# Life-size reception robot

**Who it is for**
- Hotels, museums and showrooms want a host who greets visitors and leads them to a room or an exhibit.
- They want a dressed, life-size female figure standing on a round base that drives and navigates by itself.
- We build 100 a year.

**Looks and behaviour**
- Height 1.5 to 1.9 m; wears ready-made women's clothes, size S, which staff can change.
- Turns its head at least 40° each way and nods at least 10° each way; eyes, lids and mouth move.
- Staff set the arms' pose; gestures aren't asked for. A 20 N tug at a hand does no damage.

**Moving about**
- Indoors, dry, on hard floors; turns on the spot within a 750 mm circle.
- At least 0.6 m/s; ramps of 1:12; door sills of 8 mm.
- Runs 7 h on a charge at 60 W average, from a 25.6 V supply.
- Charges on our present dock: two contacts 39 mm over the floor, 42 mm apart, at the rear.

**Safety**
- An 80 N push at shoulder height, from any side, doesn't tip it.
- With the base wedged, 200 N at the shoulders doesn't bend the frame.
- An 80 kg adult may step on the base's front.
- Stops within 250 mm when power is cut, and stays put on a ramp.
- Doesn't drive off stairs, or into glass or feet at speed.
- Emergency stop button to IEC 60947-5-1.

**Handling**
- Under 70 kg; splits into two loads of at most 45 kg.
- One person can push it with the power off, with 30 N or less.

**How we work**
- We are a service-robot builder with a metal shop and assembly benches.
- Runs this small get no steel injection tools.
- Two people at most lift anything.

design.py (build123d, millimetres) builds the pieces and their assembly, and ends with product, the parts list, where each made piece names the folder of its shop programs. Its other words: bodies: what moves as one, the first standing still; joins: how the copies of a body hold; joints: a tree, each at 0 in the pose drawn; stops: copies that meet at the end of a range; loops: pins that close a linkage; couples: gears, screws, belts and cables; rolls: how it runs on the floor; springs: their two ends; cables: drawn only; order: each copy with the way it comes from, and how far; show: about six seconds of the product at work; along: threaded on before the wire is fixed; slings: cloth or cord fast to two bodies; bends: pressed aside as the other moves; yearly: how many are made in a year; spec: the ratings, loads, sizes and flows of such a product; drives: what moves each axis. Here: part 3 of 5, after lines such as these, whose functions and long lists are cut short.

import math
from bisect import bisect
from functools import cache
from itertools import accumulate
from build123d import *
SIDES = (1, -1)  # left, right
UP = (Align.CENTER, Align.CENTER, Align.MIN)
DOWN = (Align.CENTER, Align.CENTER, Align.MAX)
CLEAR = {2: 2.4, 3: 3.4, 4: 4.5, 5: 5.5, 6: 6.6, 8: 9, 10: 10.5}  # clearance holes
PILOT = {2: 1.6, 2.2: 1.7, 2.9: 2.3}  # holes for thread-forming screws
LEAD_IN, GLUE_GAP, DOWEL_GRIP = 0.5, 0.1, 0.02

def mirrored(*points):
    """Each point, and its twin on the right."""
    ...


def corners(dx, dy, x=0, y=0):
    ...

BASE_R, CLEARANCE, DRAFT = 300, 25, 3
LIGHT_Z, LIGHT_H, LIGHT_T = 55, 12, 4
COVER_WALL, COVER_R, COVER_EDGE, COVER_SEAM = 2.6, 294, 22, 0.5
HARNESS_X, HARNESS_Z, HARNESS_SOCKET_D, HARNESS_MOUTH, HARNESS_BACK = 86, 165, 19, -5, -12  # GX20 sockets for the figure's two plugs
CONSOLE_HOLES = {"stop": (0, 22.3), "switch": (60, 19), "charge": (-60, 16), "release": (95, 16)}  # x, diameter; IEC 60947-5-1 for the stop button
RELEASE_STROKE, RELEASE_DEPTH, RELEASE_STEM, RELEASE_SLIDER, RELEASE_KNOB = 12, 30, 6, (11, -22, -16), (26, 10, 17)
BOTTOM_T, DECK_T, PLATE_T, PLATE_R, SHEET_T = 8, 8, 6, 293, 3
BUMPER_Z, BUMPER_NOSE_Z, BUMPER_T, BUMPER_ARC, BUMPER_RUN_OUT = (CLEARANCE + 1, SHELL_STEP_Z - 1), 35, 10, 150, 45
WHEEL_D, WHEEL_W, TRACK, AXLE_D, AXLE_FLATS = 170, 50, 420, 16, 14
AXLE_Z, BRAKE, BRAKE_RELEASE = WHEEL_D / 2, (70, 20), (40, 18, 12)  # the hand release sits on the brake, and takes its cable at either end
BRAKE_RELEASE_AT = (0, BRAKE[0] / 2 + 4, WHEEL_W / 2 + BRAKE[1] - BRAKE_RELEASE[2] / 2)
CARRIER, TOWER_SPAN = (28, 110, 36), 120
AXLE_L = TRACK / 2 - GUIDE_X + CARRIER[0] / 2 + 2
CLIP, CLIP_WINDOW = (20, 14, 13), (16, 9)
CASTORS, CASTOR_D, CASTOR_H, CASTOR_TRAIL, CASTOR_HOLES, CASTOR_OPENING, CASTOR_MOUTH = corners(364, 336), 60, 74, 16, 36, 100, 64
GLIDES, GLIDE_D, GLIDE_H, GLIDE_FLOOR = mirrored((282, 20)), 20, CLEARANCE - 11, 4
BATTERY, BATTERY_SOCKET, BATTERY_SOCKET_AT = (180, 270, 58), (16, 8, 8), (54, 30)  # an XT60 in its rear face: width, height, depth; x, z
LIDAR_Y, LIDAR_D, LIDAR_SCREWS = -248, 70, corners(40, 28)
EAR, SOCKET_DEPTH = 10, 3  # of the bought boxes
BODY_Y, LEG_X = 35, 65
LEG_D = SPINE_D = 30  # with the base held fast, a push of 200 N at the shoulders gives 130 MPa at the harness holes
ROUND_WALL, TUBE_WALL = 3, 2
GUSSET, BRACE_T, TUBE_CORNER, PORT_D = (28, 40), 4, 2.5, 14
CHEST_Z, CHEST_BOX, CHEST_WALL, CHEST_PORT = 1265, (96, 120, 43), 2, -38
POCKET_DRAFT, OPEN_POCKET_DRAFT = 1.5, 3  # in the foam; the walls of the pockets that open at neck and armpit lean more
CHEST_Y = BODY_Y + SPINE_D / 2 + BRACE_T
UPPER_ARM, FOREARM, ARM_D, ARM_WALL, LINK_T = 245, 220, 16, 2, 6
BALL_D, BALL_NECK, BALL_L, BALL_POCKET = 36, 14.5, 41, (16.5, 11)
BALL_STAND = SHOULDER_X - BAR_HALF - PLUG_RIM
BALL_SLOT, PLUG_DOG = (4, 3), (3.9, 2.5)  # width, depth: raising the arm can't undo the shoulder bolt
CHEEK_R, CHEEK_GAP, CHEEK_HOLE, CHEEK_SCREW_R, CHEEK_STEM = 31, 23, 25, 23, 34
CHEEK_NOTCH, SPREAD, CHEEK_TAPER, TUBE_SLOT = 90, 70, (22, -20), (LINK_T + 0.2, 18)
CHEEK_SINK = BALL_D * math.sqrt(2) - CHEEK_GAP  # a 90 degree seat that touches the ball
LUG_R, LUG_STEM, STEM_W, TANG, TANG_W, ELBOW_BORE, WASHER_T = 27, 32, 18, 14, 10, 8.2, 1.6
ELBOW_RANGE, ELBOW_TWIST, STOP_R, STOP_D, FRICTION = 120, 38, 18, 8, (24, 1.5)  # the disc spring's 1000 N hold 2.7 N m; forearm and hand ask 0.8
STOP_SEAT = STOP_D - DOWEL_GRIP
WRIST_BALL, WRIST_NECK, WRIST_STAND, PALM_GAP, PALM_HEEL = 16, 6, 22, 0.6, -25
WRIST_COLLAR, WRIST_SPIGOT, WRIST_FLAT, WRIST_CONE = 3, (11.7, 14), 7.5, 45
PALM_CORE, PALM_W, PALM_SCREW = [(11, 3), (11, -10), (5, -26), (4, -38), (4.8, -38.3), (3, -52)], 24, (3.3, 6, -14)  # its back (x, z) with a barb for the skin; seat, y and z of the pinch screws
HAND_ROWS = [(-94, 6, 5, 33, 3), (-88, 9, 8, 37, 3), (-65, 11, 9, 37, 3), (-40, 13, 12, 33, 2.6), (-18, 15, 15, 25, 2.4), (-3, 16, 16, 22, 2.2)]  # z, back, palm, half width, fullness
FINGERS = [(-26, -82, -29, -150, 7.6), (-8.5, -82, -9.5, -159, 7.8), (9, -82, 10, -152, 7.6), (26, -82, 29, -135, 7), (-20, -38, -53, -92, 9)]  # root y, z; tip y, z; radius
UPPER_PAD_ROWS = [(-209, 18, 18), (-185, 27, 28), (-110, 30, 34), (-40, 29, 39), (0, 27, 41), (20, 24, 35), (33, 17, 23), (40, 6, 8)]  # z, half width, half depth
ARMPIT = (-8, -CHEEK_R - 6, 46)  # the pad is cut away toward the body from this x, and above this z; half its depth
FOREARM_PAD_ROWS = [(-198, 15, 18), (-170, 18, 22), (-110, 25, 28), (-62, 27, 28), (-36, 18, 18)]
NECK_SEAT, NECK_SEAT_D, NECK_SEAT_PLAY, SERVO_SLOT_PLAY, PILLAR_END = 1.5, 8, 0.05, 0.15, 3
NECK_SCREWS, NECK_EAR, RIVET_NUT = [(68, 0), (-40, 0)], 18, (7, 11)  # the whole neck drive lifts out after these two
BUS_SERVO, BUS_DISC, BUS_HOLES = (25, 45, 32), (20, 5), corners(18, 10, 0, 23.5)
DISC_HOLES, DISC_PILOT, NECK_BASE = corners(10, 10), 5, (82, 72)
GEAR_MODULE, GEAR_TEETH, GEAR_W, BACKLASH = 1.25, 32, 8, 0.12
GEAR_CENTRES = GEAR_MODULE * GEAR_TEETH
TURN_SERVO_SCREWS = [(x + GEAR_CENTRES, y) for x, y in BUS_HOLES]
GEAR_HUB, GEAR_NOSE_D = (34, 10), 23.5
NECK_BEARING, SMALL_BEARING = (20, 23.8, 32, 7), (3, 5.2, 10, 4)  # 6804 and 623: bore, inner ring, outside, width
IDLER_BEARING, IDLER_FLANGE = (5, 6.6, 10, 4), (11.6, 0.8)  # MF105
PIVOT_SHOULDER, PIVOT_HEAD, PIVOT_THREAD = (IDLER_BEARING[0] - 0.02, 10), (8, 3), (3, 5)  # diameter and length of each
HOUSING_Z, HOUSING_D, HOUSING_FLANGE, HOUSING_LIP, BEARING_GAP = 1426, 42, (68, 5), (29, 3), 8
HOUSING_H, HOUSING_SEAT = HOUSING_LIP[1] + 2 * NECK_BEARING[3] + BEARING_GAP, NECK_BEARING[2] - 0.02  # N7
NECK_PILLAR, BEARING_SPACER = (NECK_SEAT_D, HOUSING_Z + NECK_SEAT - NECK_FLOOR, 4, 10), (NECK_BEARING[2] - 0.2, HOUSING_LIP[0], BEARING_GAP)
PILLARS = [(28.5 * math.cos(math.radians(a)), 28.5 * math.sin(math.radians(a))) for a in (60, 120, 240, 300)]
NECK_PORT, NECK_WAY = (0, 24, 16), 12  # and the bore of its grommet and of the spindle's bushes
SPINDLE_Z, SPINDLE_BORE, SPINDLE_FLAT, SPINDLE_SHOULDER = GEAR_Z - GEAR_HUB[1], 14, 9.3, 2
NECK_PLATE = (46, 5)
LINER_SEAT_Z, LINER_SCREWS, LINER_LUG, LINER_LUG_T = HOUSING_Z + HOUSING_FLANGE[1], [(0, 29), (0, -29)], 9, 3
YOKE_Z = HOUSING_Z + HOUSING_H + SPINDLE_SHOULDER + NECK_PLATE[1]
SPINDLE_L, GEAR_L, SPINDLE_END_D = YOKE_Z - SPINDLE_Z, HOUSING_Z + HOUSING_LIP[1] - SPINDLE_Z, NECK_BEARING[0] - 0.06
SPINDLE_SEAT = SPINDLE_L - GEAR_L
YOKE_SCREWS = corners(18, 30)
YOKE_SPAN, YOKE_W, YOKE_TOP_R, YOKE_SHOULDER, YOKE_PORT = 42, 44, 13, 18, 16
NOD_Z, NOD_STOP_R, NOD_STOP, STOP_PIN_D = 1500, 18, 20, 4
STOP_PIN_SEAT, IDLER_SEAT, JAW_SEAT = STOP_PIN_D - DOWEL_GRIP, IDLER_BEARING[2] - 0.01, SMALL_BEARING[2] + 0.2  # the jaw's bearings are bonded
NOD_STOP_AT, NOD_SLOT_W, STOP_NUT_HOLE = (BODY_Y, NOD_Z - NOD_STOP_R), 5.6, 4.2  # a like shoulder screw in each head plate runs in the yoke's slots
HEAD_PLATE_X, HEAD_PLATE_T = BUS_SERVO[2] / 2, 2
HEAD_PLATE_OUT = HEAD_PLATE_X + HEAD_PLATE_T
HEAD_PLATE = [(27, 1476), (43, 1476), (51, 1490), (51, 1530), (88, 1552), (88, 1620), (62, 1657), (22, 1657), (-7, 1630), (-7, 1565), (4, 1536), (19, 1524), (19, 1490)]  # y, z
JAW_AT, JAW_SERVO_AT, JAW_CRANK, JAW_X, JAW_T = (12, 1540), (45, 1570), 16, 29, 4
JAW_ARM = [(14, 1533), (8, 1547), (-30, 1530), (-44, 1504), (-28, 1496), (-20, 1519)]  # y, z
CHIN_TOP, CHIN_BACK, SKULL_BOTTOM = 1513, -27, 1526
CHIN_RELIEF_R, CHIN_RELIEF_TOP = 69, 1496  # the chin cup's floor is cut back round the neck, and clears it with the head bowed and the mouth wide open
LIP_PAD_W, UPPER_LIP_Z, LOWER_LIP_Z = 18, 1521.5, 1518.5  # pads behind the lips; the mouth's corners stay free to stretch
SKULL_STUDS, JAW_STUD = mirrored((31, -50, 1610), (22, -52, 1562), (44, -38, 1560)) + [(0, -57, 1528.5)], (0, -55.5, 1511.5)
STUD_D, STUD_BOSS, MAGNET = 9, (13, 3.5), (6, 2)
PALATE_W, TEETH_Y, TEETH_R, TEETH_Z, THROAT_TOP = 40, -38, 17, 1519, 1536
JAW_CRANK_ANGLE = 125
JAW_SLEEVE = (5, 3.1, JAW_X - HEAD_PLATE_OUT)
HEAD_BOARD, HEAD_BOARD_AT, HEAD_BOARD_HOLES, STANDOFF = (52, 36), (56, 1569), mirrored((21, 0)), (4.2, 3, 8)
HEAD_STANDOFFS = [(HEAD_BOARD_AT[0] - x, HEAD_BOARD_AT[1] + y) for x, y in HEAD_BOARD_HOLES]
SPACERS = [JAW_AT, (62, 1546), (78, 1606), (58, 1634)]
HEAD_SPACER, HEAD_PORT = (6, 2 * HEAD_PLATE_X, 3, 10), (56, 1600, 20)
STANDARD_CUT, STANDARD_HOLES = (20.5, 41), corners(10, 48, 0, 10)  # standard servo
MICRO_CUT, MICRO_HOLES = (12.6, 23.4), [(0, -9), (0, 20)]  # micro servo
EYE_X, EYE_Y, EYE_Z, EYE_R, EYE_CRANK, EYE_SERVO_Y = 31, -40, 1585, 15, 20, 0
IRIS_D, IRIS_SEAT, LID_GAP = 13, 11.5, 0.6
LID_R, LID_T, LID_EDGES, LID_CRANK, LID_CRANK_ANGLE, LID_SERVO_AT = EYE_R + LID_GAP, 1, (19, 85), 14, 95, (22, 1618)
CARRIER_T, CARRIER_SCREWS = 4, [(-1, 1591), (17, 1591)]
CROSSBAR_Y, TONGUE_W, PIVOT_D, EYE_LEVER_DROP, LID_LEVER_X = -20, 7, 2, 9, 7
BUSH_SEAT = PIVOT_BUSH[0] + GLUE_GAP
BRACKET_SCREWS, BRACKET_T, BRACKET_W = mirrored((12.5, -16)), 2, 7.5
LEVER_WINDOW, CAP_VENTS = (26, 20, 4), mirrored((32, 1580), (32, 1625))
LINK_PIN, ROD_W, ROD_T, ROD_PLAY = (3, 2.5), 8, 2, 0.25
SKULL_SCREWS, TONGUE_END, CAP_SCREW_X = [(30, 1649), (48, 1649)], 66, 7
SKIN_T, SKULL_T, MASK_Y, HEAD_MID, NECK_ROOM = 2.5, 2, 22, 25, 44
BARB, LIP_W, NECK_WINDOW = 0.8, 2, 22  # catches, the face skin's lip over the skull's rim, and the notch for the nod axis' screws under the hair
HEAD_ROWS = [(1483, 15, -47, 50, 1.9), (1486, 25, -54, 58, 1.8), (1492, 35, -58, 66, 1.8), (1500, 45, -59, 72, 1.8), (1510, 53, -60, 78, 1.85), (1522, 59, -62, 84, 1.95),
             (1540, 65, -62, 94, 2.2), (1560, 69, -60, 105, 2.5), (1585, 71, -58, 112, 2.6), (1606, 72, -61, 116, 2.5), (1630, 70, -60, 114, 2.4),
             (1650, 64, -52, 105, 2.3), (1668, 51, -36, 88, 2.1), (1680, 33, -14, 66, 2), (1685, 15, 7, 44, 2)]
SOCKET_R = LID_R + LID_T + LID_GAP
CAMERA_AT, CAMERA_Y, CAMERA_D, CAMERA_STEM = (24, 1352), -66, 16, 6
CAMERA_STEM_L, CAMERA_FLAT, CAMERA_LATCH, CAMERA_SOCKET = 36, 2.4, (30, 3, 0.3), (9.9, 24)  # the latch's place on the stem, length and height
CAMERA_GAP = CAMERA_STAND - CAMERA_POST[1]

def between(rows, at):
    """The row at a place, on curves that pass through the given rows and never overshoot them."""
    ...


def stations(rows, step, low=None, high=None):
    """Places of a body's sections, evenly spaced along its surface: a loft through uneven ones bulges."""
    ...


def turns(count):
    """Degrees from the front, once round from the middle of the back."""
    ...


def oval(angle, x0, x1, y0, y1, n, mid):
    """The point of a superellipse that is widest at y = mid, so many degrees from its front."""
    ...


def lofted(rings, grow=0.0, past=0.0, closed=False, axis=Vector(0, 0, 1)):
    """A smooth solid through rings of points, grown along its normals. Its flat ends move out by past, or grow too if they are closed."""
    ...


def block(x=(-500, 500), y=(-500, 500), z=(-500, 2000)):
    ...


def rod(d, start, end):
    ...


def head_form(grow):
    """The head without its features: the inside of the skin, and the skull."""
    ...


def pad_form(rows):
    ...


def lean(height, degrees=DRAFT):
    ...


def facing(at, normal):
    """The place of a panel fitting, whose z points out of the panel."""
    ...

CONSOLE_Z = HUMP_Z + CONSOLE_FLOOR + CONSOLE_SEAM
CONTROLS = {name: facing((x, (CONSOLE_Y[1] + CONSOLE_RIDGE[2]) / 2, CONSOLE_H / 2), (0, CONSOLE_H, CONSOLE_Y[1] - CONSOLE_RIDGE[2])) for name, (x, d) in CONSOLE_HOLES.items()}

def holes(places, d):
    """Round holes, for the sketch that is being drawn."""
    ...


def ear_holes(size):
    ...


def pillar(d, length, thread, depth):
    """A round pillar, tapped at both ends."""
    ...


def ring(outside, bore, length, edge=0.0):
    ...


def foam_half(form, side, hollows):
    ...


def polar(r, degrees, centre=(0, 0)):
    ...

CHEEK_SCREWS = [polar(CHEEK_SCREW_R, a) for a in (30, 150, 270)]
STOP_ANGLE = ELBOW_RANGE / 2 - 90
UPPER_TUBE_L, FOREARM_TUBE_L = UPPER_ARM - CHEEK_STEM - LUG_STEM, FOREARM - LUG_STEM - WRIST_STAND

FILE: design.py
def lug_outline(r, stem, turn=0):
    """A round head on a stem, whose tang goes into an arm tube."""
    with BuildSketch() as lug:
        Circle(r)
        Rectangle(STEM_W, stem, turn, align=(Align.CENTER, Align.MAX))
        fillet(lug.vertices().filter_by(lambda v: abs(abs(v.X) - STEM_W / 2) < 0.01 and abs(v.Y) < r), 4)
        Rectangle(TANG_W, stem + TANG, turn, align=(Align.CENTER, Align.MAX))
    return lug.sketch


def cheek(outline, screw_hole):
    with BuildPart() as plate:
        extrude(outline, amount=LINK_T / 2, both=True)
        with Locations((0, 0, LINK_T / 2)):
            CounterSinkHole(CHEEK_HOLE / 2, CHEEK_SINK / 2, counter_sink_angle=90)
            with Locations(*CHEEK_SCREWS):
                Hole(screw_hole / 2)
    return plate.part


def make_outer_cheek():
    (x, y), end = CHEEK_TAPER, -CHEEK_STEM - TUBE_SLOT[1]
    with BuildSketch() as outline:
        Circle(CHEEK_R)
        Polygon((x, y), (-x, y), (-STEM_W / 2, end), (STEM_W / 2, end), align=None)
    return cheek(outline.sketch, CLEAR[5])


def inner_cheek_blank():
    return cheek(Circle(CHEEK_R), 5)


def make_inner_cheek():
    blank = inner_cheek_blank()
    with BuildPart() as plate:
        add(blank)
        with BuildSketch():
            Polygon((0, 0), *[polar(2 * CHEEK_R, 90 - s * CHEEK_NOTCH / 2) for s in SIDES], align=None)
        extrude(amount=LINK_T, both=True, mode=Mode.SUBTRACT)
    return plate.part


def make_shoulder_ball():
    with BuildPart() as turned:
        with BuildSketch(Plane.XZ):
            with Locations((0, BALL_STAND)):
                Circle(BALL_D / 2)
            Rectangle(BALL_NECK, BALL_STAND, align=(Align.CENTER, Align.MIN))
            Rectangle(BALL_D, BALL_L, align=Align.MIN, mode=Mode.INTERSECT)
        revolve(axis=Axis.Z)
        with Locations((0, 0, BALL_L)):
            CounterBoreHole(CLEAR[10] / 2, BALL_POCKET[0] / 2, BALL_POCKET[1])
        Box(BALL_D, *BALL_SLOT, align=UP, mode=Mode.SUBTRACT)
    return turned.part


def make_upper_arm_tube():
    with BuildPart() as tube:
        Cylinder(ARM_D / 2, UPPER_TUBE_L, align=UP)
        Hole(ARM_D / 2 - ARM_WALL)
        with Locations((0, 0, UPPER_TUBE_L)):
            Box(TUBE_SLOT[0], 2 * ARM_D, TUBE_SLOT[1], align=DOWN, mode=Mode.SUBTRACT)
    return tube.part


def make_forearm_tube():
    return ring(ARM_D, ARM_D - 2 * ARM_WALL, FOREARM_TUBE_L)


def make_upper_lug():
    outline, play = lug_outline(LUG_R, LUG_STEM, 180), math.degrees(0.2 / STOP_R)
    with BuildPart() as lug:
        with BuildSketch():
            add(outline)
            Circle(ELBOW_BORE / 2, mode=Mode.SUBTRACT)
            SlotArc(Edge.make_circle(STOP_R, start_angle=STOP_ANGLE - ELBOW_RANGE + play, end_angle=STOP_ANGLE - play), STOP_D + 0.4, mode=Mode.SUBTRACT)
        extrude(amount=LINK_T / 2, both=True)
    return lug.part


def make_forearm_lug():
    outline = lug_outline(LUG_R, LUG_STEM)
    with BuildPart() as lug:
        with BuildSketch():
            add(outline)
            add(holes([(0, 0)], ELBOW_BORE) + holes([polar(STOP_R, STOP_ANGLE)], STOP_SEAT), mode=Mode.SUBTRACT)
        extrude(amount=LINK_T / 2, both=True)
    return lug.part


def make_friction_washer():
    return ring(FRICTION[0], 8.4, FRICTION[1])


def make_wrist_stud():
    with BuildPart() as stud:
        with BuildSketch(Plane.XZ):
            Circle(WRIST_BALL / 2)
            Rectangle(WRIST_NECK, WRIST_STAND, align=(Align.CENTER, Align.MIN))
            with Locations((0, WRIST_STAND)):
                Rectangle(ARM_D, WRIST_COLLAR, align=(Align.CENTER, Align.MAX))
                Rectangle(*WRIST_SPIGOT, align=(Align.CENTER, Align.MIN))
            with Locations((0, -WRIST_FLAT)):
                Rectangle(ARM_D, 60, align=Align.MIN, mode=Mode.INTERSECT)
        revolve(axis=Axis.Z)
        chamfer(stud.edges().sort_by(Axis.Z)[-1], LEAD_IN)
    return stud.part


def make_palm_core():
    """One of two like halves, which lie together at their heels; their screws pinch them on the wrist ball."""
    seat, y, z = PALM_SCREW
    with BuildPart() as core:
        with BuildSketch(Plane.XZ):
            Polygon((PALM_GAP / 2, PALM_HEEL + 1), (0, PALM_HEEL), (0, PALM_CORE[-1][1]), *PALM_CORE[::-1], (PALM_GAP / 2, PALM_CORE[0][1]), align=None)
        extrude(amount=PALM_W / 2, both=True)
        Sphere(WRIST_BALL / 2, rotation=(0, 0, 180), mode=Mode.SUBTRACT)
        add([rod(3.2, (0, y, z), (seat, y, z)), rod(6.2, (seat, y, z), (20, y, z)), rod(PILOT[2.9], (0, -y, z), (20, -y, z))], mode=Mode.SUBTRACT)
    return core.part


@cache
def hand_form():
    rings = []
    for z in stations(HAND_ROWS, 6):
        back, palm, half, n = between(HAND_ROWS, z)
        rings.append([Vector(x, -y, z) for y, x in (oval(a + 18, -half, half, -palm, back, n, 0) for a in turns(20))])
    with BuildPart() as hand:
        add(lofted(rings))
        for y0, z0, y1, z1, r in FINGERS:
            along = Vector(0, y1 - y0, z1 - z0)
            with BuildSketch(Plane((0, y0, z0), x_dir=along, z_dir=along.cross(Vector(1, 0.6, 0)))):
                with BuildLine():
                    RadiusArc((-r, 0), (0, r), r)
                    Line((0, r), (along.length, 0.8 * r))
                    RadiusArc((along.length, 0.8 * r), (along.length + 0.8 * r, 0), 0.8 * r)
                    Line((along.length + 0.8 * r, 0), (-r, 0))
                make_face()
            revolve(axis=Axis((0, y0, z0), along))
    return hand.part


@cache
def hand_pocket():
    back = [(PALM_CORE[0][0] + 0.1, 60)] + [(x + 0.1, z) for x, z in PALM_CORE[1:]]
    with BuildPart() as room:
        with BuildSketch(Plane.XZ):
            Polygon(*back[::-1], *[(-x, z) for x, z in back], align=None)
        extrude(amount=PALM_W / 2 + 0.1, both=True)
    return room.part


def make_left_hand():
    form, room = hand_form(), hand_pocket()
    with BuildPart() as hand:
        add(form)
        add(room, mode=Mode.SUBTRACT)
    return hand.part


def make_right_hand():
    left = make_left_hand()
    with BuildPart() as hand:
        mirror(left, Plane.YZ)
    return hand.part


def upper_pad_hollows():
    """Beds for the tube, the cheek's stem and the shoulder clamp, and a window for the keys of its screws and bolt."""
    with BuildPart() as window:
        with BuildSketch(Plane.YZ):
            Polygon(CHEEK_SCREWS[0], (0, CHEEK_SCREWS[0][1] + lean(CHEEK_SCREW_R, OPEN_POCKET_DRAFT)), *CHEEK_SCREWS[1:], align=None)
            offset(amount=3)
        extrude(amount=35)
    x, z, deep = ARMPIT
    with BuildPart() as armpit:
        with BuildSketch(Plane.XZ):
            with Locations((x + lean(deep, OPEN_POCKET_DRAFT), z - lean(deep, OPEN_POCKET_DRAFT))):
                Rectangle(deep, 2 * deep, align=(Align.MAX, Align.MIN))
        extrude(amount=deep, both=True, taper=OPEN_POCKET_DRAFT)
    return [window.part, rod(ARM_D + GLUE_GAP, (0, 0, -UPPER_ARM + 25), (0, 0, -CHEEK_STEM)), block((-9, 9), (-20, 20), (-CHEEK_STEM - TUBE_SLOT[1] - 3, -CHEEK_R + 6)),
            rod(2 * CHEEK_R + 4, (-36, 0, 0), (10, 0, 0)), armpit.part]


def make_arm_pad_front():
    return foam_half(pad_form(UPPER_PAD_ROWS), block(y=(-500, 0)), upper_pad_hollows())


def make_arm_pad_back():
    return foam_half(pad_form(UPPER_PAD_ROWS), block(y=(0, 500)), upper_pad_hollows())


def forearm_pad_hollows():
    return [rod(ARM_D + GLUE_GAP, (0, 0, -FOREARM + 12), (0, 0, -LUG_STEM + 6))]


def make_forearm_pad():
    return foam_half(pad_form(FOREARM_PAD_ROWS), block(y=(-500, 0)), forearm_pad_hollows())

# ======== Neck ========

def neck_base_blank():
    with BuildPart() as plate:
        with BuildSketch():
            with Locations((NECK_BASE[0] / 2 - 24, 2)):
                RectangleRounded(*NECK_BASE, 4)
            SlotArc(Edge.make_line(*NECK_SCREWS), NECK_EAR)
            for places, d in ((PILLARS, CLEAR[4]), (TURN_SERVO_SCREWS, CLEAR[3]), (NECK_SCREWS, CLEAR[5]), ([NECK_PORT[:2]], NECK_PORT[2])):
                add(holes(places, d), mode=Mode.SUBTRACT)
        extrude(amount=BRACE_T, dir=(0, 0, 1))
    return plate.part


def make_neck_base():
    blank = neck_base_blank()
    with BuildPart() as plate:
        add(blank)
        with BuildSketch(Plane.XY.offset(BRACE_T)):
            add(holes(PILLARS, NECK_SEAT_D))
            with Locations((GEAR_CENTRES, 0)):
                Rectangle(BUS_SERVO[0] + SERVO_SLOT_PLAY, 2 * NECK_BASE[1])
        extrude(amount=-NECK_SEAT, mode=Mode.SUBTRACT)
    return plate.part


def make_neck_pillar():
    """Both ends are skimmed for their seats."""
    d, length, *thread = NECK_PILLAR
    skimmed = pillar(d - NECK_SEAT_PLAY, length, *thread)
    with BuildPart() as turned:
        add(skimmed)
        with BuildSketch(Plane.XY.offset(PILLAR_END)):
            Circle(d / 2)
            Circle(d / 2 - 1, mode=Mode.SUBTRACT)
        extrude(amount=length - 2 * PILLAR_END)
    return turned.part


def make_neck_housing():
    with BuildPart() as housing:
        Cylinder(HOUSING_FLANGE[0] / 2, HOUSING_FLANGE[1], align=UP)
        Cylinder(HOUSING_D / 2, HOUSING_H, align=UP)
        with Locations((0, 0, HOUSING_H)):
            CounterBoreHole(HOUSING_LIP[0] / 2, HOUSING_SEAT / 2, HOUSING_H - HOUSING_LIP[1])
        chamfer(housing.edges().group_by(Axis.Z)[-1], LEAD_IN)
        with Locations(*PILLARS):
            Hole(CLEAR[4] / 2)
            Cylinder(NECK_SEAT_D / 2, NECK_SEAT, align=UP, mode=Mode.SUBTRACT)
        with Locations(*LINER_SCREWS):
            Hole(1.5)
    return housing.part


def make_bearing_spacer():
    return ring(*BEARING_SPACER)


def make_neck_spindle():
    """Hollow, with the neck plate at z = 0 and a flat for the gear's set screw."""
    neck = NECK_PLATE[1] + SPINDLE_SHOULDER
    with BuildPart() as spindle:
        for d, length in (NECK_PLATE, (GEAR_NOSE_D, neck), (NECK_BEARING[0], SPINDLE_SEAT), (SPINDLE_END_D, SPINDLE_L)):
            Cylinder(d / 2, length, align=UP)
        chamfer(spindle.edges().sort_by(Axis.Z)[-1], LEAD_IN)
        Hole(SPINDLE_BORE / 2)
        with Locations(*YOKE_SCREWS):
            Hole(2)
        add(block(y=(SPINDLE_FLAT, 20), z=(SPINDLE_L - GEAR_HUB[1] + 1, SPINDLE_L - 1)), mode=Mode.SUBTRACT)
    return spindle.part


@cache
def gear_outline():
    """Involute teeth at 20 degrees, the first on +x."""
    pitch_r = GEAR_CENTRES / 2
    base_r, root_r, tip_r = pitch_r * math.cos(math.radians(20)), pitch_r - 1.25 * GEAR_MODULE, pitch_r + GEAR_MODULE

    def unrolled(r):
        return math.degrees(math.tan(math.acos(base_r / r)) - math.acos(base_r / r))

    half = 90 / GEAR_TEETH - math.degrees(BACKLASH / 2 / pitch_r) + unrolled(pitch_r)
    flank = [(r, half - unrolled(r)) for r in (base_r, pitch_r, tip_r)]
    edges = []
    for at in (360 * k / GEAR_TEETH for k in range(GEAR_TEETH)):
        for way in SIDES:
            edges += [Edge.make_line(polar(root_r, at + way * half), polar(base_r, at + way * half)), Edge.make_three_point_arc(*[polar(r, at + way * a) for r, a in flank])]
        edges += [Edge.make_circle(tip_r, start_angle=at - flank[2][1], end_angle=at + flank[2][1]), Edge.make_circle(root_r, start_angle=at + half, end_angle=at + 360 / GEAR_TEETH - half)]
    return Face(Wire(edges))


def make_spindle_gear():
    teeth, middle = gear_outline(), GEAR_HUB[1] / 2
    with BuildPart() as gear:
        extrude(Pos(0, 0, GEAR_HUB[1]) * teeth, amount=GEAR_W, dir=(0, 0, 1))
        Cylinder(GEAR_HUB[0] / 2, GEAR_HUB[1], align=UP)
        Cylinder(GEAR_NOSE_D / 2, GEAR_L, align=UP)
        Hole(NECK_BEARING[0] / 2)
        chamfer(gear.edges().group_by(Axis.Z)[-1].sort_by(SortBy.RADIUS)[0], LEAD_IN)
        add([rod(4, (0, 0, middle), (0, 20, middle)), rod(STOP_PIN_SEAT, (0, 0, middle), (-20, 0, middle))], mode=Mode.SUBTRACT)  # set screw, stop pin
    return gear.part


def make_servo_gear():
    teeth = gear_outline()
    with BuildPart() as gear:
        extrude(Rot(Z=180 / GEAR_TEETH) * teeth, amount=GEAR_W, dir=(0, 0, 1))
        Hole(DISC_PILOT / 2)
        with Locations(*DISC_HOLES):
            Hole(CLEAR[3] / 2)
    return gear.part


def yoke_arm(side):
    """An arm of the yoke from its foot up: the servo's disc is screwed to the left one, the idler bearing sits in the right."""
    axis = NOD_Z - YOKE_Z
    with BuildSketch() as arm:
        half = [(YOKE_W / 2, 0), (YOKE_W / 2, YOKE_SHOULDER), polar(YOKE_TOP_R, 27, (0, axis))]
        with BuildLine():
            Polyline(*[(-x, y) for x, y in half[::-1]], *half)
            ThreePointArc(half[2], (0, axis + YOKE_TOP_R), (-half[2][0], half[2][1]))
        make_face()
        SlotArc(Pos(0, axis) * Edge.make_circle(NOD_STOP_R, start_angle=-90 - NOD_STOP, end_angle=NOD_STOP - 90), NOD_SLOT_W, mode=Mode.SUBTRACT)
        add(holes([(x, y + axis) for x, y in DISC_HOLES], CLEAR[3]) + holes([(0, axis)], DISC_PILOT + 0.2) if side > 0 else holes([(0, axis)], IDLER_SEAT), mode=Mode.SUBTRACT)
    return arm.sketch


def make_nod_yoke():
    arms, half = {s: yoke_arm(s) for s in SIDES}, YOKE_SPAN / 2
    with BuildPart() as yoke:
        for side, arm in arms.items():
            extrude(Plane.YZ * arm, amount=half + SHEET_T, dir=(side, 0, 0))
        with BuildSketch(Plane.XZ):
            RectangleRounded(YOKE_SPAN + 2 * SHEET_T, 100, 2 * SHEET_T, align=(Align.CENTER, Align.MIN))
            with Locations((0, SHEET_T)):
                RectangleRounded(YOKE_SPAN, 100, SHEET_T, align=(Align.CENTER, Align.MIN), mode=Mode.SUBTRACT)
        extrude(amount=YOKE_W, both=True, mode=Mode.INTERSECT)
        with BuildSketch():
            add(holes(YOKE_SCREWS, CLEAR[4]) + holes([(0, 0)], YOKE_PORT))
        extrude(amount=SHEET_T, mode=Mode.SUBTRACT)
    return yoke.part


# ======== Head ========

def servo_holes(at, places):
    """The fixing holes of a servo that lies along y, on a head plate."""
    return [(at[0] + along, at[1] + across) for across, along in places]


NOD_SERVO_SCREWS = [(BODY_Y + y, NOD_Z + z) for y, z in BUS_HOLES]


def head_plate(side):
    """Drawn in the head's y and z. The left plate carries the jaw servo, the right one the lid servo and the head board."""
    at, cut, places, fixing = (JAW_SERVO_AT, STANDARD_CUT, STANDARD_HOLES, CLEAR[3]) if side > 0 else (LID_SERVO_AT, MICRO_CUT, MICRO_HOLES, 2)
    with BuildPart() as plate:
        with BuildSketch() as plan:
            Polygon(*HEAD_PLATE, align=None)
            fillet(plan.vertices(), 4)
            with Locations((at[0] + (places[0][1] + places[-1][1]) / 2, at[1])):
                Rectangle(*cut[::-1], mode=Mode.SUBTRACT)
            add(holes(SPACERS + NOD_SERVO_SCREWS + CARRIER_SCREWS + SKULL_SCREWS, CLEAR[3]) + holes(servo_holes(at, places), fixing), mode=Mode.SUBTRACT)
            add(holes([(BODY_Y, NOD_Z)], BUS_DISC[0] + 1 if side > 0 else IDLER_BEARING[0]) + holes([NOD_STOP_AT], STOP_NUT_HOLE) + holes([HEAD_PORT[:2]], HEAD_PORT[2]), mode=Mode.SUBTRACT)
            if side < 0:
                add(holes(HEAD_STANDOFFS, STANDOFF[0]), mode=Mode.SUBTRACT)
        extrude(amount=HEAD_PLATE_T / 2, both=True)
    return plate.part


def make_left_head_plate():
    return head_plate(1)


def make_right_head_plate():
    return head_plate(-1)


def make_head_spacer():
    return pillar(*HEAD_SPACER)


def make_jaw_sleeve():
    return ring(*JAW_SLEEVE)


def stud_bosses(studs):
    return [rod(STUD_BOSS[0], (x, y + STUD_BOSS[1], z), (x, y - 20, z)) for x, y, z in studs]


def stud_sockets(studs):
    return [rod(d, (x, y, z), (x, y + deep, z)) for x, y, z in studs for d, deep in ((STUD_D + 0.2, -20), (MAGNET[0] + GLUE_GAP, MAGNET[1]))]


def make_jaw():
    """A chin cup with the lower lip's pad, tongue and throat, on two arms with bearing seats; the left arm has the lever for the servo's rod."""
    pin = polar(JAW_CRANK, JAW_CRANK_ANGLE, JAW_AT)
    with BuildPart() as jaw:
        add(block((-60, 60), (-80, CHIN_BACK), (1470, CHIN_TOP)))
        add(block((-LIP_PAD_W / 2, LIP_PAD_W / 2), (-80, CHIN_BACK), (CHIN_TOP, LOWER_LIP_Z)))
        add(head_form(-SKIN_T - SKULL_T), mode=Mode.SUBTRACT)
        with Locations((0, BODY_Y, CHIN_RELIEF_TOP)):
            Cylinder(CHIN_RELIEF_R, CHIN_RELIEF_TOP - HEAD_ROWS[0][0], align=DOWN, mode=Mode.SUBTRACT)
        with BuildSketch(Plane.YZ):
            with Locations((CHIN_BACK, CHIN_TOP)):
                Rectangle(50, SKULL_T, align=Align.MAX)
                Rectangle(SKULL_T, THROAT_TOP - CHIN_TOP, align=(Align.MAX, Align.MIN))
        extrude(amount=PALATE_W / 2, both=True)
        add(stud_bosses([JAW_STUD]))
        for side in SIDES:
            with BuildSketch(Plane.YZ.offset(side * JAW_X)):
                Polygon(*JAW_ARM, align=None)
                with Locations(JAW_AT):
                    Circle(8.5)
                if side > 0:
                    SlotArc(Edge.make_line(JAW_AT, pin), 7)
                    add(holes([pin], PILOT[2]), mode=Mode.SUBTRACT)
                add(holes([JAW_AT], JAW_SEAT), mode=Mode.SUBTRACT)
            extrude(amount=JAW_T, dir=(side, 0, 0))
            with BuildSketch(Plane.YZ.offset(side * JAW_X)):  # the outer ring's shoulder, open in front for the sleeve
                with Locations(JAW_AT):
                    Circle(7.5)
                    Circle(4.2, mode=Mode.SUBTRACT)
                    Rectangle(10, JAW_SLEEVE[0] + 1, align=(Align.MAX, Align.CENTER), mode=Mode.SUBTRACT)
            extrude(amount=1, dir=(-side, 0, 0))
        add(head_form(-SKIN_T - 0.2), mode=Mode.INTERSECT)
        add(stud_sockets([JAW_STUD]), mode=Mode.SUBTRACT)
    return jaw.part


def link_rod(*pins):
    """A flat rod between two pins, with a branch from its middle to a third."""
    with BuildPart() as link:
        with BuildSketch():
            SlotArc(Edge.make_line(*pins[:2]), ROD_W)
            for pin in pins[2:]:
                SlotArc(Edge.make_line((0, ROD_W / 4), pin), ROD_W)
            add(holes(pins, LINK_PIN[0] + 0.2), mode=Mode.SUBTRACT)
        extrude(amount=ROD_T, dir=(0, 0, 1))
    return link.part


def make_jaw_rod():
    return link_rod((0, 0), (math.dist(JAW_AT, JAW_SERVO_AT), 0))


def make_lid_rod():
    return link_rod((0, 0), (math.dist((EYE_Y, EYE_Z), LID_SERVO_AT), 0))


TIE_PINS = [(EYE_X, 0), (-EYE_X, 0), (0, EYE_SERVO_Y - EYE_Y)]


def make_tie_bar():
    return link_rod(*TIE_PINS)


def make_eye_carrier():
    """A shelf for the eye servo between the head plates, with a tongue into each eyeball."""
    with BuildPart() as carrier:
        with BuildSketch(Plane.XY.offset(EYE_Z)):
            with Locations((0, CROSSBAR_Y)):
                Rectangle(2 * HEAD_PLATE_X, 46, align=(Align.CENTER, Align.MIN))
                Rectangle(2 * EYE_X + TONGUE_W, 10, align=(Align.CENTER, Align.MIN))
            for side in SIDES:
                SlotArc(Edge.make_line((side * EYE_X, EYE_Y), (side * EYE_X, CROSSBAR_Y + 2)), TONGUE_W)
            with Locations((0, EYE_SERVO_Y + 5.5)):
                Rectangle(*MICRO_CUT, mode=Mode.SUBTRACT)
            add(holes(mirrored((EYE_X, EYE_Y)), BUSH_SEAT), mode=Mode.SUBTRACT)
        extrude(amount=CARRIER_T / 2, both=True)
        with Locations(*[(x, y, EYE_Z + CARRIER_T / 2) for x, y in [(x, y + EYE_SERVO_Y) for x, y in MICRO_HOLES] + BRACKET_SCREWS]):
            Cylinder(2.5, CARRIER_T + 1, align=DOWN)
            Hole(PILOT[2.2] / 2)
        for side in SIDES:
            add(block(sorted((side * 7.5, side * HEAD_PLATE_X)), (-6, 22), (EYE_Z, EYE_Z + 10)))
            add([rod(PILOT[2.9], (side * 7, y, z), (side * HEAD_PLATE_X, y, z)) for y, z in CARRIER_SCREWS], mode=Mode.SUBTRACT)
    return carrier.part


def make_eyeball():
    """Slotted from behind for the carrier's tongue, with a lever for the tie bar and a seat for the iris."""
    with BuildPart() as eye:
        Sphere(EYE_R, rotation=(0, 0, 90))
        with BuildSketch():
            Polygon((5, -4.2), (16, 16), (-16, 16), (-5, -4.2), align=None)
        extrude(amount=CARRIER_T / 2 + 0.25, both=True, mode=Mode.SUBTRACT)
        with BuildSketch(Plane.XY.offset(-EYE_LEVER_DROP)):
            SlotArc(Edge.make_line((0, 6), (0, EYE_CRANK)), 6)
            add(holes([(0, EYE_CRANK)], PILOT[2]), mode=Mode.SUBTRACT)
        extrude(amount=4, dir=(0, 0, 1))
        add([rod(PIVOT_D + GLUE_GAP, (0, 0, -EYE_R), (0, 0, EYE_R)), rod(IRIS_D + 0.1, (0, -IRIS_SEAT, 0), (0, -20, 0))], mode=Mode.SUBTRACT)
    return eye.part


def make_iris():
    with BuildPart() as iris:
        Sphere(EYE_R, rotation=(0, 0, 90))
        add(rod(IRIS_D, (0, -IRIS_SEAT, 0), (0, -20, 0)), mode=Mode.INTERSECT)
    return iris.part


def make_eyelids():
    """Both lids on one hub, which is bridged over the bracket; its origin is midway between the eyes."""
    pin, bridge = polar(LID_CRANK, LID_CRANK_ANGLE), polar(7, LID_CRANK_ANGLE)
    with BuildPart() as lids:
        with Locations(*[Pos(s * EYE_X, 0, 0) * Rot(Z=90) for s in SIDES]):
            Sphere(LID_R + LID_T)
        with BuildSketch(Plane.YZ):
            Polygon((0, 0), polar(30, 180 - LID_EDGES[1]), polar(30, 180 - LID_EDGES[0]), align=None)
        extrude(amount=EYE_X + 14, both=True, mode=Mode.INTERSECT)
        for side in SIDES:
            add(rod(7, (side * 4, 0, 0), (side * 18, 0, 0)))
            with BuildSketch(Plane.YZ.offset(side * LID_LEVER_X)):
                SlotArc(Edge.make_line((0, 0), pin if side < 0 else bridge), 6)
            extrude(amount=4, dir=(side, 0, 0))
        add(rod(4, (-LID_LEVER_X, *bridge), (LID_LEVER_X, *bridge)))
        with Locations(*[Pos(s * EYE_X, 0, 0) * Rot(Z=90) for s in SIDES]):
            Sphere(LID_R, mode=Mode.SUBTRACT)
        add([rod(PIVOT_D + GLUE_GAP, (-20, 0, 0), (20, 0, 0)), rod(PILOT[2], (-12, *pin), (0, *pin))], mode=Mode.SUBTRACT)
    return lids.part


def make_lid_bracket():
    foot = EYE_Z + CARRIER_T / 2
    with BuildPart() as bracket:
        with BuildSketch(Plane.YZ):
            Polygon((EYE_Y, EYE_Z - 3), (CROSSBAR_Y, EYE_Z - 2), (CROSSBAR_Y, foot + BRACKET_T), (EYE_Y, EYE_Z + 3), align=None)
            with Locations((EYE_Y, EYE_Z)):
                Circle(4)
                Circle(BUSH_SEAT / 2, mode=Mode.SUBTRACT)
        extrude(amount=BRACKET_W / 2, both=True)
        with BuildSketch(Plane.XY.offset(foot)):
            with Locations((0, CROSSBAR_Y)):
                Rectangle(32, 7.5, align=(Align.CENTER, Align.MIN))
            add(holes(BRACKET_SCREWS, CLEAR[2]), mode=Mode.SUBTRACT)
        extrude(amount=BRACKET_T)
    return bracket.part


def make_skull():
    """The face's shell with eye sockets, the upper lip's pad, palate and teeth; a tongue from the forehead goes between the head plates."""
    z = SKULL_SCREWS[0][1]
    tongue = block((-HEAD_PLATE_X, HEAD_PLATE_X), (-90, TONGUE_END), (z - 5, z + 5)) - block((-7, 7), (-25, TONGUE_END - 10))
    with BuildPart() as skull:
        add(block(y=(-100, MASK_Y - LIP_W), z=(SKULL_BOTTOM, 1700)))
        add(block((-LIP_PAD_W / 2, LIP_PAD_W / 2), (-80, CHIN_BACK), (UPPER_LIP_Z, SKULL_BOTTOM)))
        add(head_form(-SKIN_T - SKULL_T), mode=Mode.SUBTRACT)
        add(tongue)
        add(block((-PALATE_W / 2, PALATE_W / 2), (-80, CHIN_BACK - 2 * SKULL_T), (SKULL_BOTTOM, SKULL_BOTTOM + SKULL_T)))
        with BuildSketch(Plane((0, TEETH_Y, TEETH_Z))):
            Circle(TEETH_R)
            Circle(TEETH_R - SKULL_T, mode=Mode.SUBTRACT)
            split(bisect_by=Plane.XZ)
        extrude(amount=SKULL_BOTTOM - TEETH_Z)
        add(stud_bosses(SKULL_STUDS))
        add(head_form(-SKIN_T), mode=Mode.INTERSECT)
        add(stud_sockets(SKULL_STUDS), mode=Mode.SUBTRACT)
        with Locations(*[Pos(s * EYE_X, EYE_Y, EYE_Z) * Rot(Z=90) for s in SIDES]):
            Sphere(SOCKET_R + LID_GAP, mode=Mode.SUBTRACT)
        with BuildSketch(Plane.XZ.offset(20)):  # room for the lids' lever
            with Locations((0, EYE_Z + LEVER_WINDOW[1] / 2)):
                RectangleRounded(*LEVER_WINDOW)
        extrude(amount=60, mode=Mode.SUBTRACT)
        add([rod(PILOT[2.9], (-20, y, z), (20, y, z)) for y, z in SKULL_SCREWS], mode=Mode.SUBTRACT)
        add([rod(PILOT[2.9], (s * CAP_SCREW_X, TONGUE_END - 8, z), (s * CAP_SCREW_X, TONGUE_END, z)) for s in SIDES], mode=Mode.SUBTRACT)
    return skull.part


def make_skull_cap():
    z = SKULL_SCREWS[0][1]
    with BuildPart() as cap:
        add(block(y=(MASK_Y, 150), z=(SKULL_BOTTOM, 1700)))
        add(head_form(-SKIN_T), mode=Mode.SUBTRACT)
        add(block((-13, 13), (TONGUE_END, 150), (z - 5, z + 5)))
        add(head_form(0), mode=Mode.INTERSECT)
        for x in (CAP_SCREW_X, -CAP_SCREW_X):
            add([rod(3.2, (x, TONGUE_END, z), (x, TONGUE_END + 3, z)), rod(6.4, (x, TONGUE_END + 3, z), (x, 150, z))], mode=Mode.SUBTRACT)
        add([rod(10, (x, 60, vent_z), (x, 150, vent_z)) for x, vent_z in CAP_VENTS], mode=Mode.SUBTRACT)
    return cap.part


# ======== Bought parts ========

CAP_HEADS = {2: 3.8, 3: 5.5, 4: 7, 6: 10, 10: 16}  # ISO 4762
BUTTON_HEADS = {3: (5.7, 1.65), 4: (7.6, 2.2), 5: (9.5, 2.75), 6: (10.5, 3.3), 8: (14, 4.4)}  # ISO 7380
LOCKNUTS = {3: (5.5, 2.4, 4), 8: (13, 6.8, 9.2)}  # ISO 10511
PAN_HEADS = {2.2: (4.2, 1.8), 2.9: (5.5, 2.4)}


def countersunk_screw(d, length):
    with BuildPart() as fastener:
        Cylinder(d / 2, length, align=DOWN)
        Cone(d / 2, 1.12 * d, 0.62 * d, align=DOWN)
        with BuildSketch():
            RegularPolygon(0.35 * d, 6)
        extrude(amount=-0.4 * d, mode=Mode.SUBTRACT)
    return fastener.part


@cache
def screw(name):
    """A screw by its standard's name; the shank points to -z."""
    kind, size = name.split()
    d, length = map(float, size.lstrip("M").split("x"))
    if kind == "ISO10642":
        return countersunk_screw(d, length)
    across, high = (CAP_HEADS[d], d) if kind == "ISO4762" else BUTTON_HEADS[d] if kind == "ISO7380" else PAN_HEADS[d]
    side, crown = {"ISO4762": (0.9, 0.9), "ISO7380": (0.35, 0.42), "TAPPING": (0.58, 0.65)}[kind]
    with BuildPart() as fastener:
        with BuildSketch(Plane.XZ):
            Polygon((0, -length), (d / 2, -length), (d / 2, 0), (across / 2, 0), (across / 2, side * high), (crown * across / 2, high), (0, high), align=None)
        revolve(axis=Axis.Z)
        with BuildSketch(Plane.XY.offset(high)):
            RegularPolygon(0.35 * d, 6)
        extrude(amount=-0.55 * high, mode=Mode.SUBTRACT)
    return fastener.part


def locknut(d):
    flats, body, high = LOCKNUTS[d]
    with BuildPart() as nut:
        with BuildSketch():
            RegularPolygon(flats / 2, 6, major_radius=False)
        extrude(amount=body)
        Cylinder(0.44 * flats, high, align=UP)
        Hole(d / 2)
    return nut.part


def disc_springs(size, count=1):
    """Discs in series, the lowest on its outer rim."""
    outside, bore, sheet, high = size
    with BuildPart() as stack:
        with BuildSketch(Plane.XZ):
            for k in range(count):
                foot, crown = (bore / 2, outside / 2) if k % 2 else (outside / 2, bore / 2)
                land, z = (crown - foot) / 10, k * high
                outline = [(foot + land, z), (foot, z), (foot, z + sheet), (crown - land, z + high), (crown, z + high), (crown, z + high - sheet)]
                Polygon(*(outline[::-1] if k % 2 else outline), align=None)
        revolve(axis=Axis.Z)
    return stack.part


def stepped(*steps, bore=0):
    """A round part from steps of diameter, lower z, upper z."""
    with BuildPart() as part:
        for d, low, high in steps:
            with Locations((0, 0, low)):
                Cylinder(d / 2, high - low, align=UP)
        if bore:
            Hole(bore / 2)
    return part.part


def snap_in(d, length, *bezel, bore=0):
    """A panel fitting whose two sprung barbs catch behind the cover."""
    body, seat = stepped(*bezel, (d, -length, 0), bore=bore), -COVER_WALL - 0.4
    with BuildPart() as fitting:
        add(body)
        with BuildSketch(Plane.XZ):
            Polygon((d / 2 - 0.5, seat), (d / 2 - 0.5, seat - 5), (d / 2 + BARB, seat), align=None)
            mirror(about=Plane.YZ)
        extrude(amount=1.5, both=True)
    return fitting.part


def make_harness_socket():
    body = stepped((22, 0, 2), (HARNESS_SOCKET_D, HARNESS_BACK, 4))
    with BuildPart() as socket:
        add(body)
        with BuildSketch():
            Circle(7.5)
            with Locations((7.5, 0)):  # key
                Circle(1.2, mode=Mode.SUBTRACT)
        extrude(amount=HARNESS_MOUTH, both=True, mode=Mode.SUBTRACT)
    return socket.part


def make_tube_grommet():
    """As it lies in the wall of an upright tube, with its way along y."""
    outside, inside = LEG_D, LEG_D - 2 * ROUND_WALL
    layers = [ring(a, b, 40) & rod(d, (0, 0, 20), (0, 30, 20)) for a, b, d in ((outside + 3, outside, PORT_D + 4), (outside, inside, PORT_D), (inside, inside - 3, PORT_D + 2))]
    with BuildPart() as grommet:
        with Locations((0, 0, -20)):
            add(layers)
        add(rod(PORT_D - 4, (0, 0, 0), (0, 30, 0)), mode=Mode.SUBTRACT)
    return grommet.part


def make_link_pin():
    return stepped((2, -4, 0), (LINK_PIN[0], 0, LINK_PIN[1]), (5.5, LINK_PIN[1], LINK_PIN[1] + 1.4))


def make_pivot_screw():
    """A shoulder screw that seats on z = 0."""
    top = PIVOT_SHOULDER[1] + PIVOT_HEAD[1]
    body = stepped((PIVOT_THREAD[0], -PIVOT_THREAD[1], 0), (PIVOT_SHOULDER[0], 0, PIVOT_SHOULDER[1]), (PIVOT_HEAD[0], PIVOT_SHOULDER[1], top))
    with BuildPart() as fastener:
        add(body)
        with BuildSketch(Plane.XY.offset(top)):
            RegularPolygon(1.25, 6, major_radius=False)
        extrude(amount=-2, mode=Mode.SUBTRACT)
    return fastener.part


def make_idler_outer_ring():
    (bore, inner, outside, wide), (flange, thick) = IDLER_BEARING, IDLER_FLANGE
    return stepped((outside, 0, wide), (flange, wide - thick, wide), bore=inner + 0.6)


def make_glide():
    with BuildPart() as glide:
        Cylinder(GLIDE_D / 2, GLIDE_H, align=UP)
        fillet(glide.edges().sort_by(Axis.Z)[-1], 3)
        with Locations((0, 0, GLIDE_H)):
            CounterBoreHole(CLEAR[4] / 2, 4.5, GLIDE_H - GLIDE_FLOOR)
    return glide.part


def make_cable_clip():
    with BuildPart() as clip:
        with BuildSketch(Plane.XZ):
            with Locations((0, CLIP[2] / 2)):
                Rectangle(CLIP[0], CLIP[2])
                RectangleRounded(*CLIP_WINDOW, 1, mode=Mode.SUBTRACT)
        extrude(amount=CLIP[1] / 2, both=True)
    return clip.part


def make_release_housing():
    d, low, high = RELEASE_SLIDER
    body = stepped((20, 0, 3), (CONSOLE_HOLES["release"][1], -RELEASE_DEPTH, 0))
    with BuildPart() as housing:
        add(body)
        add([rod(d + 0.2, (0, 0, low), (0, 0, high + RELEASE_STROKE)), rod(RELEASE_STEM + 0.1, (0, 0, high), (0, 0, 3))], mode=Mode.SUBTRACT)
    return housing.part


def make_release_knob():
    body = stepped(RELEASE_SLIDER, (RELEASE_STEM, RELEASE_SLIDER[2], RELEASE_KNOB[1]), RELEASE_KNOB)
    with BuildPart() as knob:
        add(body)
        fillet(knob.edges().filter_by(GeomType.CIRCLE).group_by(SortBy.RADIUS)[-1], 2.5)
    return knob.part


def bearing_rings(size):
    bore, inner, outside, wide = size
    return ring(inner, bore, wide), ring(outside, inner + 0.6, wide)


def boxed(size, fins=0, end_sockets=False):
    """An electronic unit with two fixing ears, sockets in its front and back or in its ends, and cooling fins."""
    wide, deep, high = size
    with BuildPart() as unit:
        Box(wide, deep, high, align=UP)
        fillet(unit.edges().filter_by(Axis.Z), 2)
        with BuildSketch():
            RectangleRounded(wide + 2 * EAR, 12, 3)
            add(holes(ear_holes(size), CLEAR[4]), mode=Mode.SUBTRACT)
        extrude(amount=2)
        reach, face = (wide, deep) if end_sockets else (deep, wide)
        with Locations((0, 0, high / 2)), PolarLocations(reach / 2, 2, 0 if end_sockets else 90):
            Box(2 * SOCKET_DEPTH, 0.75 * face, 9, mode=Mode.SUBTRACT)
        if fins:
            with Locations((0, 0, high)), GridLocations(wide / (fins + 1), 0, fins, 1):
                Box(4, deep, 6, mode=Mode.SUBTRACT)
    return unit.part


def make_hub_stator():
    with BuildPart() as stator:
        Cylinder(55, 30)
        add(rod(AXLE_D, (0, 0, -AXLE_L), (0, 0, WHEEL_W / 2 + 1)))
        with Locations((0, 0, WHEEL_W / 2 + 1)):
            Cylinder(BRAKE[0] / 2, BRAKE[1], align=UP)
        with Locations(BRAKE_RELEASE_AT):
            Box(*BRAKE_RELEASE)
        with Locations(*[(0, s * (AXLE_FLATS / 2 + 5), -AXLE_L) for s in SIDES]):
            Box(AXLE_D, 10, 2 * (CARRIER[0] + 2), mode=Mode.SUBTRACT)
    return stator.part


def make_hub_wheel():
    with BuildPart() as wheel:
        Cylinder(WHEEL_D / 2, WHEEL_W)
        fillet(wheel.edges().filter_by(GeomType.CIRCLE), 10)
        Cylinder(56, 32, mode=Mode.SUBTRACT)
        Hole(AXLE_D / 2 + 0.05)
        with BuildSketch(Plane.XY.offset(WHEEL_W / 2), Plane.XY.offset(-WHEEL_W / 2)):
            Circle(66)
            Circle(24, mode=Mode.SUBTRACT)
        extrude(amount=3, both=True, mode=Mode.SUBTRACT)
    return wheel.part


CASTOR_PLATE_Z, CASTOR_CROWN, CASTOR_RACE = CASTOR_H - 2.5, CASTOR_D + 2, CASTOR_D + 6


def make_castor_plate():
    with BuildPart() as plate:
        with BuildSketch(Plane.XY.offset(CASTOR_PLATE_Z)):
            RectangleRounded(50, 50, 7)
            add(holes(corners(CASTOR_HOLES, CASTOR_HOLES), CLEAR[5]), mode=Mode.SUBTRACT)
        extrude(amount=CASTOR_H - CASTOR_PLATE_Z)
        for d, low, high in ((36, CASTOR_RACE, CASTOR_PLATE_Z), (10, CASTOR_D, CASTOR_RACE), (16, CASTOR_D, CASTOR_CROWN - 0.1)):
            add(rod(d, (0, 0, low), (0, 0, high)))
    return plate.part


def make_castor_fork():
    axle = CASTOR_D / 2
    with BuildPart() as fork:
        with BuildSketch(Plane.YZ.offset(10.2), Plane.YZ.offset(-12.2)):
            Polygon((-12, CASTOR_CROWN + 1), (CASTOR_TRAIL - 6, axle - 6), (CASTOR_TRAIL + 7, axle - 6), (CASTOR_TRAIL + 7, axle + 7), (12, CASTOR_CROWN + 1), align=None)
        extrude(amount=2)
        add([rod(36, (0, 0, CASTOR_CROWN), (0, 0, CASTOR_RACE - 0.05)), rod(6, (-12, CASTOR_TRAIL, axle), (12, CASTOR_TRAIL, axle))])
        add(rod(10.1, (0, 0, CASTOR_D), (0, 0, CASTOR_H)), mode=Mode.SUBTRACT)
    return fork.part


def make_bumper_strip():
    """It lies on the shell's skirt."""
    (r0, z0), (r1, z1) = ((BASE_R - lean(z - CLEARANCE), z) for z in BUMPER_Z)
    nose = BASE_R + BUMPER_T
    end, start = BUMPER_ARC / 2 - 90, BUMPER_ARC / 2 - 90 - math.degrees(BUMPER_RUN_OUT / BASE_R)
    with BuildPart() as strip:
        with BuildSketch(Plane.XZ.rotated((0, 0, -90 - BUMPER_ARC / 2))) as section:
            Polygon((r0, z0), (r0 + 3, z0), (nose, BUMPER_NOSE_Z), (nose, z1), (r1, z1), align=None)
            fillet(section.vertices().group_by(Axis.X)[-1], 5)
        revolve(axis=Axis.Z, revolution_arc=BUMPER_ARC)
        with BuildSketch():
            Polygon(polar(r0 + 1, end + 0.2), polar(nose + 5, start), polar(nose + 5, end + 0.2), align=None)
            mirror(about=Plane.YZ)
        extrude(amount=LIGHT_Z, dir=(0, 0, 1), mode=Mode.SUBTRACT)
    return strip.part


def make_battery():
    with BuildPart() as pack:
        Box(*BATTERY, align=UP)
        fillet(pack.edges().filter_by(Axis.Y), 4)
        with Locations((BATTERY_SOCKET_AT[0], BATTERY[1] / 2, BATTERY_SOCKET_AT[1])):
            Box(BATTERY_SOCKET[0], 2 * BATTERY_SOCKET[2], BATTERY_SOCKET[1], mode=Mode.SUBTRACT)
    return pack.part


def make_lidar():
    with BuildPart() as lidar:
        Cylinder(LIDAR_D / 2, 14, align=UP)
        Cylinder(LIDAR_D / 2 - 1, 41, align=UP)
        fillet(lidar.edges().sort_by(Axis.Z)[-1], 4)
        with Locations(*LIDAR_SCREWS):
            Cylinder(1.5, 8, align=UP, mode=Mode.SUBTRACT)
    return lidar.part


def make_stop_button():
    with BuildPart() as button:
        add([rod(22, (0, 0, -38), (0, 0, 16)), rod(30, (0, 0, 0), (0, 0, 8)), rod(40, (0, 0, 16), (0, 0, 28))])
        fillet(button.edges().sort_by(Axis.Z)[-1], 7)
    return button.part


def camera_plug(play=0.0):
    """The camera's stem, with a flat for its key and two sprung latches."""
    r, (at, long, high) = CAMERA_STEM / 2 + play, CAMERA_LATCH
    with BuildPart(mode=Mode.PRIVATE) as plug:
        with BuildSketch():
            Circle(r)
            with Locations((0, CAMERA_FLAT + play + r)):
                Rectangle(2 * r, 2 * r, mode=Mode.SUBTRACT)
        extrude(amount=-CAMERA_STEM_L)
        with BuildSketch(Plane.XZ):
            Polygon((r - 0.5, play - at), (r - 0.5, -at - long), (r + high, play - at), align=None)
            mirror(about=Plane.YZ)
        extrude(amount=0.8 + play, both=True)
    return plug.part


def make_collar_camera():
    plug = camera_plug()
    with BuildPart() as camera:
        Cylinder(CAMERA_D / 2, 9, align=UP)
        fillet(camera.edges().sort_by(Axis.Z)[-1], 4)
        add(plug)
        with Locations((0, 0, 9)):
            Cylinder(2.5, 2, mode=Mode.SUBTRACT)
    return camera.part


def make_camera_socket():
    plug, (d, length) = camera_plug(0.03), CAMERA_SOCKET
    with BuildPart() as socket:
        with Locations((0, 0, -CAMERA_GAP)):
            Cylinder(d / 2, length, align=DOWN)
        add(plug, mode=Mode.SUBTRACT)
    return socket.part


BUS_THREADS = [((x, y, z), (x, y, abs(z - 6))) for z in (0, BUS_SERVO[2]) for x, y in BUS_HOLES] + [((0, 0, 0), (0, 0, 9))]
DISC_TOP = BUS_SERVO[2] + BUS_DISC[1]


def make_bus_servo():
    wide, long, high = BUS_SERVO
    with BuildPart() as case:
        with BuildSketch():
            with Locations((0, (long - wide) / 2)):
                RectangleRounded(wide, long, 2)
        extrude(amount=high)
        add([rod(3, *ends) for ends in BUS_THREADS] + [rod(6.1, (0, 0, high - 8), (0, 0, high))], mode=Mode.SUBTRACT)
    return case.part


def make_servo_disc():
    with BuildPart() as disc:
        add([rod(BUS_DISC[0], (0, 0, BUS_SERVO[2] + 0.3), (0, 0, DISC_TOP)), rod(6, (0, 0, BUS_SERVO[2] - 7.9), (0, 0, DISC_TOP)), rod(DISC_PILOT - 0.1, (0, 0, DISC_TOP), (0, 0, DISC_TOP + 2))])
        with Locations(*DISC_HOLES):
            Cylinder(1.5, 100, mode=Mode.SUBTRACT)
    return disc.part


def hobby_servo(cut, body, tabs, places, hole, crown):
    """A case with the shaft on z. body, tabs: their lower and upper z; crown: the top of the gear cap."""
    middle, reach = (places[0][1] + places[-1][1]) / 2, places[-1][1] - places[0][1] + 6
    with BuildPart() as case:
        for length, (low, high) in ((cut[1] - 0.6, body), (reach, tabs)):
            with Locations((0, middle, low)):
                Box(cut[0] - 0.5, length, high - low, align=UP)
        Cylinder(5.5, crown, align=UP)
        with Locations(*places):
            Hole(hole / 2)
        add(rod(5.1, (0, 0, crown - 6), (0, 0, crown)), mode=Mode.SUBTRACT)
    return case.part

def servo_horn(crank, crown, top):
    """The splined output with its arm along x."""
    with BuildPart() as horn:
        with BuildSketch(Plane.XY.offset(top)):
            Circle(4)
            SlotArc(Edge.make_line((0, 0), (crank, 0)), 5.5)
            add(holes([(crank, 0)], PILOT[2]), mode=Mode.SUBTRACT)
        extrude(amount=top - crown - 0.3, dir=(0, 0, -1))
        add(rod(5, (0, 0, crown - 5.9), (0, 0, top)))
    return horn.part


# ======== Places ========

# Machine screws that go into no locknut have a nylon locking patch.
SCREWS = {"Post screw": "ISO7380 M8x16", "Shell screw": "ISO7380 M4x12", "Bridge screw": "ISO7380 M5x10", "Castor screw": "ISO7380 M5x8", "Tower screw": "ISO7380 M5x10",
          "Guide screw": "ISO7380 M6x16", "Axle screw": "ISO4762 M6x20", "Tray screw": "ISO10642 M5x10", "Computer screw": "ISO7380 M4x8", "Bay screw": "ISO7380 M4x8", "Lidar screw": "ISO7380 M3x8",
          "Unit screw": "ISO7380 M4x8", "Shelf screw": "ISO7380 M4x8", "Board screw": "ISO7380 M3x6", "Contact screw": "ISO7380 M4x8", "Cover screw": "ISO7380 M4x8",
          "Cleat screw": "TAPPING 2.9x16", "Console screw": "TAPPING 2.9x9.5", "Guard screw": "ISO7380 M4x6", "Step screw": "ISO10642 M5x16", "Step post screw": "ISO7380 M5x16", "Holder screw": "ISO7380 M4x10",
          "Flange screw": "ISO7380 M8x14", "Chest screw": "ISO7380 M4x6", "Hatch screw": "ISO7380 M4x8", "Chest board screw": "TAPPING 2.9x9.5",
          "Shoulder bolt": "ISO4762 M10x45", "Cheek screw": "ISO7380 M5x40", "Elbow bolt": "ISO7380 M8x30", "Palm screw": "TAPPING 2.9x9.5",
          "Pillar screw": "ISO7380 M4x10", "Servo screw": "ISO7380 M3x6", "Gear screw": "ISO7380 M3x12", "Yoke screw": "ISO7380 M4x8", "Disc screw": "ISO7380 M3x6",
          "Head board screw": "ISO7380 M3x6", "Spacer screw": "ISO7380 M3x8", "Jaw screw": "ISO4762 M3x25", "Jaw servo screw": "ISO7380 M3x10", "Lid servo screw": "ISO4762 M2x4",
          "Small screw": "TAPPING 2.2x6.5", "Carrier screw": "TAPPING 2.9x9.5", "Skull screw": "TAPPING 2.9x9.5", "Neck screw": "ISO7380 M5x12", "Liner screw": "ISO7380 M3x8",
          "Tip axle screw": "ISO7380 M5x20", "Glide screw": "ISO7380 M4x12", "Arch screw": "ISO7380 M4x10", "Pod screw": "TAPPING 2.9x9.5"}
FLIP = Rot(X=180)
NECK = Pos(0, BODY_Y, 0)
CHEST = Plane((0, CHEST_Y, CHEST_Z), x_dir=(-1, 0, 0), z_dir=(0, 1, 0)).location
CAMERA = facing((CAMERA_AT[0], CAMERA_Y, CAMERA_AT[1]), (0, -1, 0))
CONTROL_AT = {name: Pos(0, 0, CONSOLE_Z) * place for name, place in CONTROLS.items()}
STANDARD_CROWN, STANDARD_TOP, STANDARD_TAB, MICRO_CROWN, MICRO_TOP, MICRO_TAB = 11, JAW_X + JAW_T - HEAD_PLATE_OUT, 2.5, 8, HEAD_PLATE_OUT - LID_LEVER_X, 2
CARRIER_FACE, TIE_Z = EYE_Z + CARRIER_T / 2, EYE_Z - EYE_LEVER_DROP
JAW_PINS = [polar(JAW_CRANK, JAW_CRANK_ANGLE, at) for at in (JAW_AT, JAW_SERVO_AT)]
LID_PINS = [polar(LID_CRANK, LID_CRANK_ANGLE, at) for at in ((EYE_Y, EYE_Z), LID_SERVO_AT)]
EYE_PINS = [(x, y + EYE_Y + EYE_CRANK) for x, y in TIE_PINS]
LUG_PITCH = LINK_T + FRICTION[1]


def across(x, y=0, z=0, way=1):
    """A place whose z points along x, to the left or (way -1) the right, and whose x lies along y."""
    return Plane((x, y, z), x_dir=(0, way, 0), z_dir=(way, 0, 0)).location


HEAD_BOARD_PLACE = across(-HEAD_PLATE_X - STANDOFF[2], *HEAD_BOARD_AT, -1)


def from_above(points, z):
    return [Pos(x, y, z) for x, y in points]


def from_below(points, z):
    return [Pos(x, y, z) * FLIP for x, y in points]


def from_both_sides(points, x=HEAD_PLATE_OUT):
    return [across(s * x, y, z, s) for s in SIDES for y, z in points]


def heading(a, b):
    return Rot(Z=math.degrees(math.atan2(b[1] - a[1], b[0] - a[0])))
